Technicians who look after 2U network appliances need a removable, vented front bezel, fitted to new units and sold as a spare. It hides the drive carriers, keeps fingers off them and lets the chassis fans draw cooling air for 400 W at a 15 K rise. They swap it by hand from the cold aisle, a few times a year, while the appliance runs: no tools, nothing loose to drop. From across the aisle it should show a silver face, a dark vented area and one curved, bright accent.

It fits between the appliance's two rack handles, whose facing sides are 430.3 to 431 mm apart on a steel chassis. One handle has two pockets, 9.4 mm wide and 5 mm deep, from 7 to 10 mm ahead of the chassis front. The other has two recesses, 11 mm wide and 3 mm deep, from 1 to 7.3 mm ahead. Each pair is centred 24 mm above and below mid-height. The carriers fill the middle 400 x 75 mm and stand 9 mm out.

Intake air is 18 to 27 °C; spares are stored at -10 to 50 °C. The maker builds electronics enclosures under contract. One person assembles at a bench, and money for new tooling is short.

| Target | Limit |
|---|---|
| Quantity | 4,000 a year |
| Unit cost | 14 euros |
| New tooling, in total | 50,000 euros |
| Mass | 300 g at most |
| Height (2U panel) | 88.1 mm at most |
| Reach ahead of the chassis | 30 mm at most |
| Clear area for air, through the front | 80 cm² at least |
| Rod that must not pass the front | 5 mm |
| Push to fit | 40 N at most |
| Pull to remove | 10 to 40 N |
| Press on the face at the end pushed home | 40 N, no damage |
| Palm leaning on the vents | 30 N, no lasting dent |

**Design reasoning**

**What the fans and a bare hand ask for**

Air carrying 400 W at a 15 K rise flows at 400 / (1.2 × 1005 × 15) = 0.022 m³/s, or 22 l/s. Through the required 80 cm² that is 2.8 m/s, so I want more area if the front allows it. The same openings must stop a 5 mm rod.

Two hand loads matter. A 40 N press at one end bends the face between the long walls. A 30 N palm pushes the vented area backwards, away from whatever it lies on, so its fixings must hold it forwards.

**Steel where the air passes, plastic where it grips**

A bezel folded wholly from 1 mm steel, only 12 mm deep so that it just reaches the handles' pockets, weighs about 225 g in its front, with 170 cm² of it perforated, and 98 g in its four walls. That is 323 g against a limit of 300 g.

A bezel moulded in one piece is light, but its vents need some 700 core pins, which the tooling budget won't carry. I therefore split it: a moulded frame with the walls and catches, and a perforated steel grille behind a window. The bright accent is a third piece, so that only it needs a bright coat.

The frame is 429.4 x 88 x 23 mm in flame-retardant PC-ABS, because it stands in the intake of running equipment. Walls and floor are mostly 2.4 mm. Ribs are 1.4 mm thick, 58% of the wall, to limit sink marks on the painted face.

The grille's front lies 7.5 mm behind the show face. The highest thing over the carriers is then a trim post, which stops 11 mm ahead of the chassis and clears them by 2 mm.

**The window and its holes**

The window is a large oval leaning 3 degrees, set 12 mm toward the near long wall so that it runs out through it. Its lining becomes an arch, which is the curved accent. The price is a gap of 183 mm in that wall. The grille closes the gap with a folded flange, which also stiffens the grille's edge there.

Inside the trim about 170 cm² is left. Holes of 4 mm on a 5.25 mm staggered pitch are 53% open, which gives about 90 cm² and 2.5 m/s. With the same 1.25 mm webs, 3 mm holes would be 45% open and give 77 cm², too little. Holes of 5 mm would let the rod in.

**Holding on between two handles**

Catches at both ends would double the push and leave nothing to act as a hinge. Instead, two fixed tabs enter the pockets first, and the other end swings home on two spring fingers.

The tabs are 9 x 2 mm and stand 4.1 mm beyond the frame; the barbs stand 2.6 mm beyond it. With handles 431 mm apart, 2.5 mm of tab or 1 mm of barb still engages when the frame lies hard against the opposite handle.

With handles 430.3 mm apart the fingers must bend 1.7 mm. The barb's tip is 13.9 mm above the slot floor. At the full 2.4 mm wall the strain would be 1.5 × 2.4 × 1.7 / 13.9² = 3.2%. The fingers therefore taper from 1.4 mm to 1 mm. A straight strip of the root thickness would see 1.8%, and the taper lowers that. A warm, painted frame at the long end of its scatter has only 0.9 - 0.72 = 0.18 mm of play, so its fingers bend 2.42 mm and the strip would see 2.6%. That a finger stands this at every swap, year after year, isn't shown: moulded ones must be cycled at that bend, and thinned if they whiten or take a set.

Each finger takes about 5 N per millimetre, so the pair presses sideways with about 17 N. A lead-in ramp of 28 degrees turns that into a push of much the same size at a friction of 0.3. The backs of the barbs slope at 65 degrees, so a pull releases them without a button. Once home, the fingers are unstrained and don't creep.

**Keeping the grille still while the frame grows**

Eight thread-forming screws, 2.5 x 6 mm, clamp the grille to cored bosses. Beside the gap there is no room for bosses, so two lips with undersides sloped at 15 degrees wedge the grille's near edge and take a push on it.

Stored 30 K away from room temperature, the frame moves about 0.37 mm against the steel over the 195 mm of length between the locating screw and the farthest one (63 millionths per kelvin). One close hole of 2.7 mm locates the grille. A slot sets its angle, and the other holes are 3.5 mm, which leaves 0.5 mm each way.

**An arch that snaps in from the front**

The trim stands 1.2 mm proud. It is moulded in the frame's PC-ABS, because it stands in the same intake and plain ABS is not flame retardant. That plastic may not take plating, so the trim is vacuum-metallised with chrome under a clear lacquer. Its back is masked, which leaves the hooks bare to bend. Glue would need curing time and would make a scratched arch scrap the grille too. Seven hooks snap through slots in the grille instead, four posts locate the arch, and a hidden screw clamps each end. The barbs overlap the steel by 0.55 mm, with 0.2 mm drawn beneath them for the grille's paint and scatter.

**Tools that 4,000 a year can pay for**

Both mouldings come from two-plate tools without slides. This works because the tabs, catch barbs and hook barbs all stand outside the walls, where the parting can step down to them, and the undersides of the lips are reached through the window. The frame's outer walls have 2 degrees of draft, and the finger slots taper 3 degrees a side where steel meets steel. The frame is masked and sprayed silver.

The grille is punched on a turret with cluster tools and folded, so it needs no die of its own. Vents close to a bend are made 3.5 mm or moved slightly so that they don't pull oval. It is punched from the show side, which keeps burrs away from fingers, and painted black. The screws are bought.

**Order at the bench**

The frame lies face down. The grille's near edge slides under the lips with its flange in the gap, then its far edge swings down. Eight screws go in, the close hole and the slot first. The trim is pressed in from the front until it clicks, and two screws from the back hold its ends.

**Check against the brief**

- **Mass:** met, about 264 g (grille 136, frame 105, trim and screws 23).
- **Height:** to be tested; 88.0 mm as drawn. The 0.1 mm to spare must cover the paint and the moulding's scatter, so the cavity is first cut 0.2 mm low and opened after the first shots, only as far as painted frames stay within the limit.
- **Length between handles:** met, if the moulder holds the shrinkage within 0.1%; 0.9 mm of play at the tightest. Warming by 7 K to 27 °C takes about 0.19 mm of it, paint about 0.1 mm, and shrinkage 0.1% off takes 429.4 × 0.001 = 0.43 mm, which makes 0.72 mm. A frame of 430 mm would have only 0.3 mm of play. If the shrinkage errs the other way, 1 - 0.43 = 0.57 mm of barb still engages between the widest handles.
- **Reach:** met, 24.2 mm.
- **Clear area:** met, about 90 cm².
- **5 mm rod:** met, with 4 mm vents.
- **Push to fit:** to be tested; the estimate is 12 to 27 N. The longest frame, whose fingers bend 2.42 mm instead of 1.7 mm, could raise that to 27 × 2.42 / 1.7 = 38 N.
- **Pull to remove:** to be tested. The estimate is 15 to 28 N and counts on the barbs tilting as the fingers bend. On so steep a slope it climbs quickly with friction and could pass 40 N, the more so with a long frame. Between the widest handles, a short frame's 0.57 mm of barb bends the fingers only a third as far as 1.7 mm, so the pull could also fall below 10 N. Both extremes must be tried, and the slope of the barbs' backs recut until each lies within 10 to 40 N. If no slope serves both, the frame's length must be held closer.
- **40 N press:** to be tested. The bare floor beside the window sees 40 × 83 / 4 over 21 mm³, or 40 MPa, before the end wall helps; PC-ABS yields at about 50 MPa.
- **30 N palm:** to be tested. Spread over 80 mm of mesh spanning 75 mm, it gives 30 × 75 / 8 over 3.2 mm³, or 88 MPa, against at least 140 MPa at yield.
- **Unit cost and tooling:** not costed. The trim's vacuum coat may cost more than plating. Moulds without slides, shared punching tools and catches moulded into the frame serve them at 4,000 a year, but prices for the tools, pieces, coats and bench time must still be added up against 50,000 and 14 euros before release.

Two weak spots stay open. No stop stands behind the fingers, so a hard press on a loose bezel can bend one for good; the frame needs a stop behind each, just beyond the 2.42 mm that it may bend in use. One end of the trim runs 41 mm past its screw, so a pull there will lift it; it needs another hook near its tip, and a break in the lip there to make room for it.

design.py (build123d, millimetres) builds the pieces and their assembly, and ends with product, the parts list, where each made piece names the folder of its shop programs. Its other words: bodies: what moves as one, the first standing still; joins: how the copies of a body hold; order: each copy with the way it comes from, and how far; show: about six seconds of the product at work; part_of: the larger machine; limbs: a latch, tab or flap that bends as part of its piece; yearly: how many are made in a year; spec: the ratings, loads, sizes and flows of such a product; turn: leaves its place by turning; tools: tool points with their payload.

FILE: design.py
"""Front bezel of a 2U rack appliance, lying on its face: x along it, y across its height, z from the show face to the back."""
import math
from itertools import groupby

from build123d import *


# Frame
length, height, depth = 429.4, 88, 23
wall, corner_r, edge_r, inside_r = 2.4, 2.3, 1.4, 0.6
draft, oval_draft, fine_draft, shut_off = 2, 1, 0.6, 3
deck = 7.5  # top of the ribs, rim and bosses, on which the grille lies
gap_x, gap_lean = (-102.5, 80.5), 9  # the gap in the near wall, at the deck
step_x, seam, end_seam = (-124.5, 113.5), 0.3, 0.5  # the steps that take the trim's ends; they lean no more than a shut-off
nose_y, nose_gap = -41.7, 0.7  # the window stops here beside the steps, which leaves the wall 1.5 thick
lip_y, lip_top, lip_angle = -39, 10.3, 15  # the lips that wedge the grille's near edge

# Tabs and catches, for pockets in the appliance's own rack handles, which stand 0.9 to 1.6 further apart than the frame is long
hook_end_top, mid_wall_t = 15.5, 1.8
tab_y, tab_w, tab_t, tab_r = 24, 9, 2, 0.8  # the catches lie opposite the tabs
tab_reach, barb = 4.1, 2.6  # beyond the frame's length: 2.5 and 1 still engage at the most end play
slot_w, slot_floor, slot_r = 3.3, 3.2, 0.55
catch_top = 22
catch_tip_t, catch_root_t, catch_root_r = 1, 1.4, 0.8
barb_z, barb_land, release_angle = 17.1, 0.3, 65

# Ribs
rib_root, rib_pitch = 1.4, 20.8
bay_x, pocket_rib_x = (-171.5, 200), -193.5
long_rib_y, edge_rib_y = (25, 2.5, -20), 34.5
catch_gusset_y, catch_rib_y = (32.7, 15, -32.7), -9.5
tall_rib_x = [k * rib_pitch for k in (-6, -4, 0, 4)] + [163]
short_rib_x = [k * rib_pitch for k in (-5, -3, -1, 1, 3, 5)]
wall_rib_foot, tall_rib_tip, short_rib_tip = 37, (40.4, 20.5), (39.4, 10.5)  # y at the deck; y and z of the tips
gusset_foot, gusset_tip = 207.7, (211.7, 15)  # x at the deck; x and z of the tip

# Oval window and arch trim
oval_at, oval_lean = (18.5, -12), 3
outer, inner = (171.5, 42), (160.5, 35.5)  # half axes of the trim
window_gap, rim_t = 1, 1.3
proud, throat_z = 1.2, 2
trim_wall, trim_r, crest_w, solid_tips = 1.6, 0.5, 2, (10, 15)
bevel_end_x, bevel_z, bevel_angle = (-121.5, 107.5), (1.6, -1.5), 25  # on the trim's ends, from the gap to the crest
hook_angles, hook_w, hook_top = (-29, 25.5, 56, 80.5, 101, 124, 149), 7, 11.3
hook_t, hook_root, hook_slit, hook_r = 1.05, 1, 1.2, 0.45  # the arms are slit out of the outer wall
hook_face, hook_edge, hook_barb = 0.05, 0.15, 0.7  # a hook's neck, its slot's edge and its barb's tip, outward from the trim
hook_land, hook_angle = 0.2, 10
hook_play = 0.2  # under the barbs, for the grille's paint and the scatter of sheet and moulding
post_t, post_top = 1.4, 12  # the posts enter the grille ahead of the hooks
end_posts, end_post_w = ((34.5, -4), (-29.3, -3)), 4.5  # by column and row of the vents
top_posts, top_post_w = ((18, 4), (-12, 4)), 2.2
gate_x, gate_y, gate_w, gate_h = 58, 31.6, 6, 1.5  # the trim is filled at the top of its arch

# Grille
sheet, bend_r, bend_k = 1, 1, 0.38
hole_d, hole_pitch, row_lean, first_hole = 4, 5.25, 3.5, (2.1, 3)
small_hole_d, mouth_w = 3.5, 3  # vents beside a bend and at an edge
grille_x, grille_near = (-169.5, 198), -40.5
far_flange_y, far_flange_top = 40.6, 14
near_flange_y, near_flange_top, flange_play = -43.5, 22, 0.5
flange_break_x, notch_w, notch_y, rib_slot_w = (132, 165), 4, 33.5, 3
screw_hole_d, locating_play, hook_slot, post_slot_l = 3.5, 0.2, (9, 2), 6.5

# Screws
screw_d, screw_l, head_d, head_h, recess = 2.5, 6, 7.5, 1.2, (2.8, 0.7, 1)
boss_d, pilot_d, pilot_floor, pilot_lead = 5.4, 2.05, 1.8, 0.3
screw_at = [(-160, -18), (-160, 24), (-106, 24), (-43, edge_rib_y), (35, edge_rib_y), (128, edge_rib_y), (190.5, 17.5)]
screw_at += [(190.5, -34)]  # behind the near wall
tail_screw_at = [(-129.5, -37), (121.5, -37)]  # into the trim's two ends, behind the near wall
locating_screw, slot_screw = screw_at[4], screw_at[1]  # a close hole and a slot set the grille, and let the frame grow with heat

slope, oval_slope, fine_slope, gap_slope, shut_slope = (math.tan(math.radians(angle)) for angle in (draft, oval_draft, fine_draft, gap_lean, shut_off))
end_x, side_y = (length - wall) / 2, (height - wall) / 2  # inside the walls, where the ribs end
catch_x = (length / 2 - 5, length / 2 + barb + 0.5)  # either side of the catches
catch_y = [(y - (tab_w + slot_w) / 2, y + (tab_w + slot_w) / 2) for y in (tab_y, -tab_y)]  # from slot to slot
sheet_top = deck + sheet
oval_place = Location((*oval_at, 0), oval_lean)


def outside(size, z):
    """Half the frame's length or height at z, between its drafted outer faces."""
    return size / 2 - (depth - z) * slope


def block(*levels):
    """A ruled solid through rectangles (x0, x1, y0, y1, z)."""
    return Solid.make_loft([Wire.make_polygon([(x0, y0, z), (x1, y0, z), (x1, y1, z), (x0, y1, z)]) for x0, x1, y0, y1, z in levels], ruled=True)


def drafted(x0, x1, y0, y1, z0, z1, angle=0):
    """A block on the rectangle at z0, whose sides lean in by angle toward z1."""
    s = abs(z1 - z0) * math.tan(math.radians(angle))
    return block((x0, x1, y0, y1, z0), (x0 + s, x1 - s, y0 + s, y1 - s, z1))


def oval(*levels):
    """A ruled solid through ellipses (half axes, growth, z) about the window's centre."""
    return Solid.make_loft([oval_place * Pos(0, 0, z) * Wire([Edge.make_ellipse(a + g, b + g)]) for (a, b), g, z in levels], ruled=True)


def on_oval(angle, a, b):
    """A place on an ellipse about the window's centre: x along it, y outward."""
    c, s = math.cos(math.radians(angle)), math.sin(math.radians(angle))
    return oval_place * Location((a * c, b * s, 0), math.degrees(math.atan2(-b * c, a * s)))


def turned(x, y, angle):
    c, s = math.cos(math.radians(angle)), math.sin(math.radians(angle))
    return x * c - y * s, x * s + y * c


def lattice(column, row):
    """A place in the grille's pattern, which is staggered at 60 degrees."""
    u, v = turned(hole_pitch * (column + row % 2 / 2), hole_pitch * row * math.sqrt(3) / 2, row_lean)
    return first_hole[0] + u, first_hole[1] + v


hook_places = [on_oval(angle, *outer) for angle in hook_angles]
posts = [(Location(lattice(*at), row_lean + turn), w) for places, turn, w in ((end_posts, 0, end_post_w), (top_posts, 90, top_post_w)) for at in places]


def slit(x0, x1, y0, y1, top, floor, r, along):
    """A tapered slit from the back, with a rounded floor."""
    cut = drafted(x0, x1, y0, y1, top, floor, shut_off)
    return cut.fillet(r, cut.edges().group_by(Axis.Z)[0].filter_by(along))


def pilot():
    """The cored hole for a screw, with its lead-in."""
    r = pilot_d / 2
    with BuildPart(mode=Mode.PRIVATE) as hole:
        with BuildSketch(Plane.XZ):
            Polygon((0, pilot_floor), (r - (deck - pilot_floor) * fine_slope, pilot_floor), (r, deck - pilot_lead), (r + pilot_lead, deck), (0, deck), align=None)
        revolve(axis=Axis.Z)
    return hole.part


def rib(along, at, *levels):
    """A drafted rib along "x" or "y", through levels (from, to, z)."""
    rows = [(p, q, at - (t := rib_root / 2 - (z - wall) * fine_slope), at + t, z) for p, q, z in levels]
    return block(*(r if along == "x" else (*r[2:4], *r[:2], r[4]) for r in rows))


def floor_rib(along, at, start, end):
    s = (deck - wall) * fine_slope
    return rib(along, at, (start - s, end + s, wall), (start, end, deck))


def gusset(along, at, side, foot, tip):
    """A rib that rises from the deck up the wall on that side."""
    end = side * (end_x if along == "x" else side_y)
    return rib(along, at, (side * foot, end, deck), (side * tip[0], end, tip[1]))


def frame_ribs():
    ribs = [floor_rib("y", x, -side_y, side_y) for x in (pocket_rib_x, *bay_x)]
    ribs += [floor_rib("y", x, 0, side_y) for x in tall_rib_x + short_rib_x]
    ribs += [floor_rib("x", y, -end_x, bay_x[1]) for y in long_rib_y[1:]]
    ribs += [floor_rib("x", y, bay_x[1], end_x) for y in (*catch_gusset_y, catch_rib_y)]
    # The two ribs that would graze the window's rim end at a cross rib on either side of it
    ribs += [floor_rib("x", long_rib_y[0], *span) for span in ((-end_x, short_rib_x[1]), (tall_rib_x[-1], bay_x[1]))]
    ribs += [floor_rib("x", edge_rib_y, *span) for span in ((bay_x[0], screw_at[3][0]), tall_rib_x[-2:])]
    ribs += [floor_rib("y", x, y, side_y) for x, y in screw_at if y == edge_rib_y]  # ties of the bosses
    ribs += [floor_rib("x", y, x, bay_x[1]) for x, y in screw_at if x > tall_rib_x[-1]]  # ties of the bosses
    ribs += [gusset("y", x, 1, wall_rib_foot, tall_rib_tip) for x in (*tall_rib_x, *bay_x)]
    ribs += [gusset("y", x, 1, wall_rib_foot, short_rib_tip) for x in short_rib_x]
    ribs += [gusset("y", x, -1, wall_rib_foot, tall_rib_tip) for x in bay_x]  # on the near wall
    ribs += [gusset("x", y, -1, gusset_foot, gusset_tip) for y in long_rib_y]
    ribs += [gusset("x", y, 1, gusset_foot, gusset_tip) for y in catch_gusset_y]
    return ribs


def end_reliefs():
    """What is taken out of the end walls from the back: the low hook end, and the tops and slots of the catches."""
    cuts = [drafted(-length / 2 - 10, -length / 2 + 10, wall - height / 2, height / 2 - wall, depth, hook_end_top, shut_off)]
    cuts += [drafted(*catch_x, *span, depth, catch_top, shut_off) for span in catch_y]
    return cuts + [slit(*catch_x, y - slot_w / 2, y + slot_w / 2, depth, slot_floor, slot_r, Axis.X) for span in catch_y for y in span]


def openings():
    """What is open toward the show face: the oval window, the steps and the gap in the near wall, and the room under its lips."""
    top, near = deck + seam, -height / 2 - 5
    flare, lean = (top + 1) * shut_slope, (depth - top) * gap_slope
    inside = lambda z: wall - outside(height, z)
    window = oval((outer, window_gap + (top + 1) * oval_slope, -1), (outer, window_gap, top))
    wedge = Plane((0, grille_near, sheet_top), z_dir=Vector(0, 0, 1).rotate(Axis.X, lip_angle))
    return [window & drafted(-length, length, nose_y, height, -2, depth, oval_draft),
            block((step_x[0] - flare, step_x[1] + flare, near, inside(-1), -1), (*step_x, near, inside(top), top)),
            block((*gap_x, near, inside(top) + wall / 4, top), (gap_x[0] + lean, gap_x[1] - lean, near, inside(depth), depth)),
            drafted(*step_x, inside(top) - 0.15, lip_y + 1, deck, lip_top, shut_off).split(wedge, Keep.BOTTOM)]


def make_frame():
    face = lambda z: outside(length, z)
    with BuildPart() as frame:
        with BuildSketch(Plane.XY.offset(depth)):
            RectangleRounded(length, height, corner_r)
        extrude(amount=-depth, taper=draft)
        fillet(frame.edges().group_by(Axis.Z)[0], edge_r)
        with BuildPart(mode=Mode.SUBTRACT) as room:
            add(drafted(wall - length / 2, length / 2 - wall, wall - height / 2, height / 2 - wall, depth, wall, draft))
            fillet(room.edges().filter_by_position(Axis.Z, 0, depth - 1), inside_r)

        # Catch end: a thinner middle wall above a ledge, and two tapered fingers that rise from the floor on a radius
        mid_y = catch_y[0][0]
        add(block(*((gusset_foot, face(z) - mid_wall_t, -mid_y, mid_y, z) for z in (deck, depth))), mode=Mode.SUBTRACT)
        tip, back, land = length / 2 + barb, face(barb_z) - catch_tip_t / 2, barb_z - barb_land
        root = land - (tip - face(land)) / math.tan(math.radians(release_angle))
        for span in catch_y:
            with BuildSketch(Plane.XZ.offset(-span[1])) as behind:
                Polygon((gusset_foot, wall), (face(wall) - catch_root_t, wall), (face(catch_top) - catch_tip_t, catch_top), (gusset_foot, catch_top), align=None)
                fillet(behind.vertices().group_by(Axis.Y)[0].sort_by(Axis.X)[-1], catch_root_r)
            extrude(amount=tab_w + slot_w, mode=Mode.SUBTRACT)
            with BuildSketch(Plane.XZ.offset(-span[1])):
                Polygon((back, root), (face(root), root), (tip, land), (tip, barb_z), (face(catch_top), catch_top), (back, catch_top), align=None)
            extrude(amount=tab_w + slot_w)
        add(end_reliefs(), mode=Mode.SUBTRACT)

        # Hook end: two fixed tabs
        with BuildSketch(Plane.XY.offset(hook_end_top)):
            with Locations(*((-length / 2 - tab_reach, y) for y in (tab_y, -tab_y))):
                RectangleRounded(tab_reach + wall / 2, tab_w, tab_r, align=(Align.MIN, Align.CENTER))
        extrude(amount=-tab_t, taper=draft)

        # Rim round the window, with a relief for the trim's gate
        with BuildPart():
            add(oval((outer, window_gap + rim_t + (deck - 1) * oval_slope, 1), (outer, window_gap + rim_t, deck)))
            add(drafted(-end_x, end_x, -side_y, side_y, 0, depth), mode=Mode.INTERSECT)
            add(drafted(gate_x - gate_w / 2 - 1, gate_x + gate_w / 2 + 1, 0, side_y, deck, deck - gate_h - 1, shut_off), mode=Mode.SUBTRACT)

        # Lips either side of the gap: they wedge the grille's edge without play, and take a push on it
        add([drafted(x0 + 1, x1 - 1, -side_y, lip_y, deck + sheet / 2, lip_top, draft) for x0, x1 in ((step_x[0], gap_x[0]), (gap_x[1], step_x[1]))])

        # Ribs and screw bosses, without the small radii at their roots
        add(frame_ribs())
        with BuildSketch(Plane.XY.offset(wall)):
            with Locations(*screw_at):
                Circle(boss_d / 2)
        extrude(amount=deck - wall, taper=fine_draft)
        with Locations(*screw_at):
            add(pilot(), mode=Mode.SUBTRACT)
        add(openings(), mode=Mode.SUBTRACT)
    return frame.part


def hook_slits():
    """The slits that free the trim's hooks from its outer wall."""
    w = hook_slit + 2 * (post_top - hook_root) * shut_slope
    sides = [slit(x, x + w, -3, 2.5, post_top, hook_root, hook_r, Axis.Y) for x in (hook_w / 2, -hook_w / 2 - w)]
    return [place * side for place in hook_places for side in sides]


def nose_room(grow=0):
    """Room in the trim for the frame's wall beyond each step."""
    ends = ((-length, step_x[0] + end_seam + grow), (step_x[1] - end_seam - grow, length))
    return [drafted(*xs, -height, nose_y + nose_gap + grow, deck + 0.5, -2 * proud, oval_draft if grow else -oval_draft) for xs in ends]


def make_trim():
    top, channel_floor = deck + 1, trim_wall + 0.3 - proud
    with BuildPart() as trim:
        # The show face rises to a crest, falls to a throat, and runs on to the grille
        add(oval((outer, -0.8, -proud), (outer, -deck * oval_slope, 0), (outer, 0, deck)))
        add(oval((outer, -crest_w, -proud), (inner, 0.4, throat_z), (inner, 0, top)), mode=Mode.SUBTRACT)
        fillet(trim.edges().filter_by(lambda e: e.is_closed and e.center().Z < deck - 1), trim_r)

        # The ends fill the steps, lie flush with the near wall and stop at its gap; a bevel blunts their long edges
        add([drafted(x - 10, x + 10, -height / 2, nose_y + nose_gap, deck, 0.2, oval_draft) for x in step_x])
        add(nose_room(), mode=Mode.SUBTRACT)
        add(block(*((-length, length, -height, -outside(height, z), z) for z in (-2 * proud, depth))), mode=Mode.SUBTRACT)
        add(drafted(*gap_x, -height, oval_at[1], deck, -2 * proud, -draft), mode=Mode.SUBTRACT)
        for xs in zip(gap_x, bevel_end_x):
            sections = [Pos(x, -outside(height, 0), z) * Rot(X=-bevel_angle) * Wire.make_polygon([(0, -1, 0), (0, 2, 0), (0, 0, -4)]) for x, z in zip(xs, bevel_z)]
            add(Solid.make_loft(sections, ruled=True), mode=Mode.SUBTRACT)

        # The channel in the back, closed at the ends and crossed by the screw bosses and the webs that carry the posts
        with BuildPart(mode=Mode.SUBTRACT):
            add(oval((outer, -trim_wall - top * oval_slope, channel_floor), (outer, -trim_wall, top)))
            add(oval((outer, -crest_w - trim_wall / 2, channel_floor), (inner, trim_wall + 0.3, throat_z + 1.3), (inner, trim_wall, top)), mode=Mode.SUBTRACT)
            add(drafted(-length, length, wall - height / 2, height, top, 0, draft), mode=Mode.INTERSECT)
            add(drafted(gap_x[0] - solid_tips[0], gap_x[1] + solid_tips[1], -height, oval_at[1], 0, top, draft), mode=Mode.SUBTRACT)
            add(nose_room(trim_wall), mode=Mode.SUBTRACT)
            add([place * drafted(-8, 8, -post_t / 2, post_t / 2, deck, 0, -fine_draft) for place, _ in posts], mode=Mode.SUBTRACT)
            with BuildSketch():
                with Locations(*tail_screw_at):
                    Circle(boss_d / 2)
            extrude(amount=top, taper=fine_draft, mode=Mode.SUBTRACT)
        with Locations(*tail_screw_at):
            add(pilot(), mode=Mode.SUBTRACT)

        # The tab at which the gate is cut, deep in the seam
        add(drafted(gate_x - gate_w / 2, gate_x + gate_w / 2, gate_y - trim_wall, gate_y, deck, deck - gate_h, oval_draft))

        # Posts that locate it in the grille
        for place, w in posts:
            with BuildSketch(Plane.XY.offset(deck)):
                with Locations(place):
                    SlotOverall(w, post_t - 0.05)
            extrude(amount=post_top - deck, taper=fine_draft)
        chamfer(trim.edges().group_by(Axis.Z)[-1], post_t / 4)

        # Snap hooks on tapered arms; the sloping backs of their barbs ride up on a grille that is thick
        barb_back = lambda y: sheet_top + hook_play + (y - hook_edge) * math.tan(math.radians(hook_angle))
        half, arm_back = (hook_w + hook_slit) / 2, (post_top - deck) * shut_slope - hook_t
        for place in hook_places:
            with BuildSketch(Plane(place * Plane.YZ.location)):
                Polygon((-trim_wall, deck), (hook_face, deck), (hook_face, barb_back(hook_face)), (hook_barb, barb_back(hook_barb)),
                        (hook_barb, barb_back(hook_barb) + hook_land), (-hook_edge, hook_top), (-trim_wall, hook_top), align=None)
            extrude(amount=half, both=True)
            add(place * slit(-half - 1, half + 1, -2 * trim_wall, arm_back, post_top, hook_root, hook_r, Axis.X), mode=Mode.SUBTRACT)
        add(hook_slits(), mode=Mode.SUBTRACT)
    return trim.part


# The grille's flat: the floor keeps its x and y, and the flanges are unfolded
bend_zone, bend_z = math.pi / 2 * (bend_r + bend_k * sheet), deck + sheet + bend_r
far_bend_y, near_bend_y = far_flange_y - sheet - bend_r, near_flange_y + sheet + bend_r
bend_lines = (far_bend_y + bend_zone / 2, near_bend_y - bend_zone / 2)
flat_far = far_bend_y + bend_zone + far_flange_top - bend_z
flat_near = near_bend_y - bend_zone - near_flange_top + bend_z
tongue_x, tongue_taper = (gap_x[0] + flange_play, gap_x[1] - flange_play), (near_bend_y - flat_near) * gap_slope
grille_outline = [(grille_x[0], grille_near), (tongue_x[0], grille_near), (tongue_x[0], near_bend_y), (tongue_x[0] + tongue_taper, flat_near),
                  (tongue_x[1] - tongue_taper, flat_near), (tongue_x[1], near_bend_y), (tongue_x[1], grille_near), (grille_x[1], grille_near),
                  (grille_x[1], flat_far), (grille_x[0], flat_far)]
fixing_holes = [(*at, screw_d + locating_play if at == locating_screw else screw_hole_d) for at in screw_at + tail_screw_at if at != slot_screw]
fixing_holes += [(*lattice(*at), top_post_w + locating_play) for at in top_posts]
fixing_slots = [(*tuple((p * Pos(0, hook_edge - hook_slot[1] / 2)).position)[:2], p.orientation.Z, *hook_slot) for p in hook_places]
fixing_slots += [(*lattice(*at), row_lean, post_slot_l, post_t + locating_play) for at in end_posts]
fixing_slots += [(*slot_screw, 0, screw_hole_d, screw_d + locating_play)]


def notch(x, w, y0, y1):
    """A rectangular cut in the flat, as (x, y, angle, length, width)."""
    return x, (y0 + y1) / 2, 0, w, y1 - y0


rib_cuts = [notch(x, notch_w, notch_y, flat_far + 1) for x in tall_rib_x]
rib_cuts += [notch(x, rib_slot_w, wall_rib_foot - 1.5, flat_far - 2.5 * sheet) for x in short_rib_x]
rib_cuts += [notch(sum(flange_break_x) / 2, flange_break_x[1] - flange_break_x[0], far_bend_y - 1, flat_far + 1)]


def to_cut(x, y, u, v, angle, *sizes):
    """How far a point lies from a rectangular cut; negative inside it."""
    a, b = (abs(q) - size / 2 for q, size in zip(turned(x - u, y - v, -angle), sizes))
    return math.hypot(a, b) if min(a, b) > 0 else max(a, b)


def to_outline(x, y):
    """How far a point lies from each edge of the flat; negative off the metal."""
    to_floor, to_tongue = y - grille_near, min(x - tongue_x[0], tongue_x[1] - x) - max(near_bend_y - y, 0) * gap_slope
    to_near = math.hypot(to_floor, to_tongue) if min(to_floor, to_tongue) > 0 else max(to_floor, to_tongue)
    return x - grille_x[0], grille_x[1] - x, flat_far - y, y - flat_near, to_near


def by_bend(x, y):
    """A vent as (x, y, d). One that a bend would pull oval is moved just into it, or is made a size smaller and kept clear."""
    off = y - bend_lines[y < 0]
    gap, away = abs(off) - (bend_zone + hole_d) / 2, math.copysign(1, off)
    if not -0.05 < gap < sheet or y < 0 and not tongue_x[0] < x < tongue_x[1]:
        return x, y, hole_d
    if gap < 0.2:
        return x, y - away * (gap + 0.05), hole_d
    return x, y + away * max(sheet + 0.01 - gap - (hole_d - small_hole_d) / 2, 0), small_hole_d

def perforation():
    """The vents by column and row, in one pattern that runs through the bends and off the edges, and the mouths that open some to an edge."""
    vents, mouths = {}, []
    for row in range(-17, 14):
        for column in range(-36, 40):
            x, y, d = by_bend(*lattice(column, row))
            web, cut_open = d / 2 + sheet, math.sqrt(d**2 - mouth_w**2) / 2
            to_ribs = [to_cut(x, y, *cut) for cut in rib_cuts]
            edge, second, *_ = sorted((*to_outline(x, y), *to_ribs))
            to_fixing = min(*(to_cut(x, y, *cut) for cut in fixing_slots), *(math.dist((x, y), at) - size / 2 for *at, size in fixing_holes))
            to_far_bend = abs(y - bend_lines[0]) - bend_zone / 2
            # Behind the frame and the trim, plain metal stays round the fixings, beside the ribs and in corners
            if edge < 0.3 - d / 2 or min(second, to_fixing, max(edge, to_far_bend)) < web or cut_open < min(to_ribs) < web:
                continue
            vents[column, row] = x, y, d
            if cut_open < edge < web:  # a sliver or a needle would stand along the edge: it is punched away
                left, *mouth = min((min(to_outline(x + u, y + v)), x + u, y + v) for u, v in (turned(d / 2, 0, 90 * k) for k in range(4)))
                if edge - left > 0.9 * d / 2:  # but not at a corner
                    mouths.append((*mouth, 0, mouth_w, mouth_w))
    return vents, mouths

def make_grille():
    vents, mouths = perforation()
    field = [(x, y) for x, y, d in vents.values() if d == hole_d and grille_x[0] + hole_d < x < grille_x[1] - hole_d and grille_near + hole_d < y < notch_y - hole_d]
    with BuildSketch() as flat:
        Polygon(*grille_outline, align=None)
        for x, y, angle, l, w in rib_cuts + fixing_slots + mouths:
            with Locations((x, y)):
                Rectangle(l, w, rotation=angle, mode=Mode.SUBTRACT)
        for d, holes in groupby(sorted(fixing_holes + [v for v in vents.values() if v[:2] not in field], key=lambda v: v[2]), key=lambda v: v[2]):
            with Locations(*(hole[:2] for hole in holes)):
                Circle(d / 2, mode=Mode.SUBTRACT)
    strip = lambda y0, y1: (flat.sketch & Pos(0, (y0 + y1) / 2) * Rectangle(length, abs(y1 - y0))).faces()
    *corners, floor = strip(near_bend_y, far_bend_y).sort_by(SortBy.AREA)
    with BuildPart() as grille:
        extrude(Pos(0, 0, deck) * Face(floor.outer_wire(), floor.inner_wires() + [Pos(p) * Wire.make_circle(hole_d / 2) for p in field]), sheet, dir=(0, 0, 1), clean=False)

    # The flanges are turned up; the webs that cross a bend are laid on its inner face and thickened outward
    bend = Face.revolve(Edge.make_line((-length / 2, 0, -bend_r), (length / 2, 0, -bend_r)), 120, Axis.X).rotate(Axis.X, -60)
    to_chord = Pos(0, 0, 1) * Rot(X=math.degrees(math.acos(bend_r * math.sqrt(2) / bend_zone)))
    folds = [Pos(0, 0, deck) * Solid.extrude(f, (0, 0, sheet)) for f in corners]
    for side, start in ((1, far_bend_y), (-1, near_bend_y)):
        axis, end = Pos(0, start, bend_z), start + side * bend_zone
        folds += [axis * Rot(X=side * 90) * Pos(0, -end, -bend_r - sheet) * Solid.extrude(f, (0, 0, sheet)) for f in strip(end, side * height)]
        webs = bend & Compound([Solid.extrude(to_chord * Pos(0, -(start + end) / 2) * f, (0, 0, -3)) for f in strip(start, end)])
        folds += [axis * Rot(X=side * 45) * Solid.thicken(f, sheet, normal_override=(0, 0, -1)) for f in webs.faces()]
    return grille.part.fuse(*folds, glue=True, tol=1e-4)


def make_screw():
    with BuildPart() as screw:
        Cylinder(head_d / 2, head_h, align=(Align.CENTER, Align.CENTER, Align.MIN))
        fillet(screw.edges().sort_by(Axis.Z)[-1], head_h / 2)
        Cylinder(screw_d / 2, screw_l, align=(Align.CENTER, Align.CENTER, Align.MAX))
        with BuildSketch(Plane.XY.offset(head_h)):
            with PolarLocations(0, 2, angular_range=180):
                Rectangle(*recess[:2])
        extrude(amount=-recess[2], mode=Mode.SUBTRACT)
    return screw.part


if __name__ == "__main__":
    screw = make_screw()
    assembly = Compound(children=[
        Location((0, 0, proud)) * make_frame(),  # Frame-1
        Location((0, 0, proud)) * make_grille(),  # Grille-1
        Location((0, 0, proud)) * make_trim(),  # Arch trim-1
        *[Location((x, y, proud + sheet_top)) * screw for x, y in screw_at + tail_screw_at],  # Screw
    ])

catches = dict(zip(("far catch", "near catch"), catch_y))
catch_swing = math.degrees(math.atan(barb / (barb_z - slot_floor)))
product = {
    "name": "2U server front bezel",
    "yearly": 4000,
    "part_of": "2U rack network appliance",
    "pieces": {
        "Frame": {"folder": "frame", "material": "PC-ABS V0", "finish": "silver paint", "inside": "#3a3a3e plastic"},
        "Grille": {"folder": "grille", "material": "steel DC01", "finish": "black paint"},
        "Arch trim": {"folder": "arch_trim", "material": "PC-ABS V0", "finish": "chrome"},
        "Screw": {"bought": "thread-forming wafer-head screw 2.5 x 6, cross recess", "material": "steel", "finish": "blackened steel", "grams": 0.6,
                  "threads": [{"male": True, "d": screw_d, "pitch": -1, "from": [0, 0, 0], "to": [0, 0, -screw_l]}]},
    },
    "bodies": {"frame": ["Frame-1"]},
    "joins": [["Arch trim-1", "Grille-1", "snap"]],
    "limbs": [{"name": name, "of": "Frame-1", "box": [[catch_x[0], y0, slot_floor + 0.1], [catch_x[1], y1, depth]],
               "at": [outside(length, slot_floor) - catch_root_t / 2, (y0 + y1) / 2, slot_floor], "axis": [0, -1, 0], "range": [0, catch_swing]}
              for name, (y0, y1) in catches.items()],
    "order": [
        {"put": ["Frame-1"]},
        # The grille's near edge is slid under the lips, with its flange in the gap, and its far edge swung down
        {"put": ["Grille-1"], "turn": {"at": [0, grille_near, proud + sheet_top], "axis": [1, 0, 0], "angle": 13}, "path": [[0, 10, 0.3], [0, 0, 40]]},
        {"put": [f"Screw-{k + 1}" for k in range(len(screw_at))], "from": [0, 0, 1], "travel": 30},
        # The trim snaps in from the front, and its ends are screwed from the back
        {"put": ["Arch trim-1"], "from": [0, 0, -1], "travel": 15},
        {"put": [f"Screw-{len(screw_at) + k + 1}" for k in range(len(tail_screw_at))], "from": [0, 0, 1], "travel": 30},
    ],
    "show": [{"move": dict.fromkeys(catches, to), "seconds": seconds} for to, seconds in ((catch_swing, 2), (0, 0.5), (catch_swing, 2), (0, 1.5))],
    "spec": {"size": [length + tab_reach + barb, height, depth + proud], "grams": 264, "watts": 0,
             # Nothing is pressed: a pull on the catch end cams both catches out, and the bezel swings on its tabs and slides off them
             "swap": {"pull": [0, 0, -1], "grip": "Frame-1", "release": "far catch", "tools": False},
             "loads": [{"on": "Frame-1", "newtons": 40, "way": [0, 0, 1], "at": [gusset_foot, 0, proud]},  # a hand that presses the catch end home
                       {"on": "Grille-1", "newtons": 30, "way": [0, 0, 1], "at": [*oval_at, proud + deck]}],  # a hand that leans on the mesh
             "air": {"in": [0, 0, -1], "watts": 400, "rise": 15}},  # the appliance's cooling air
}
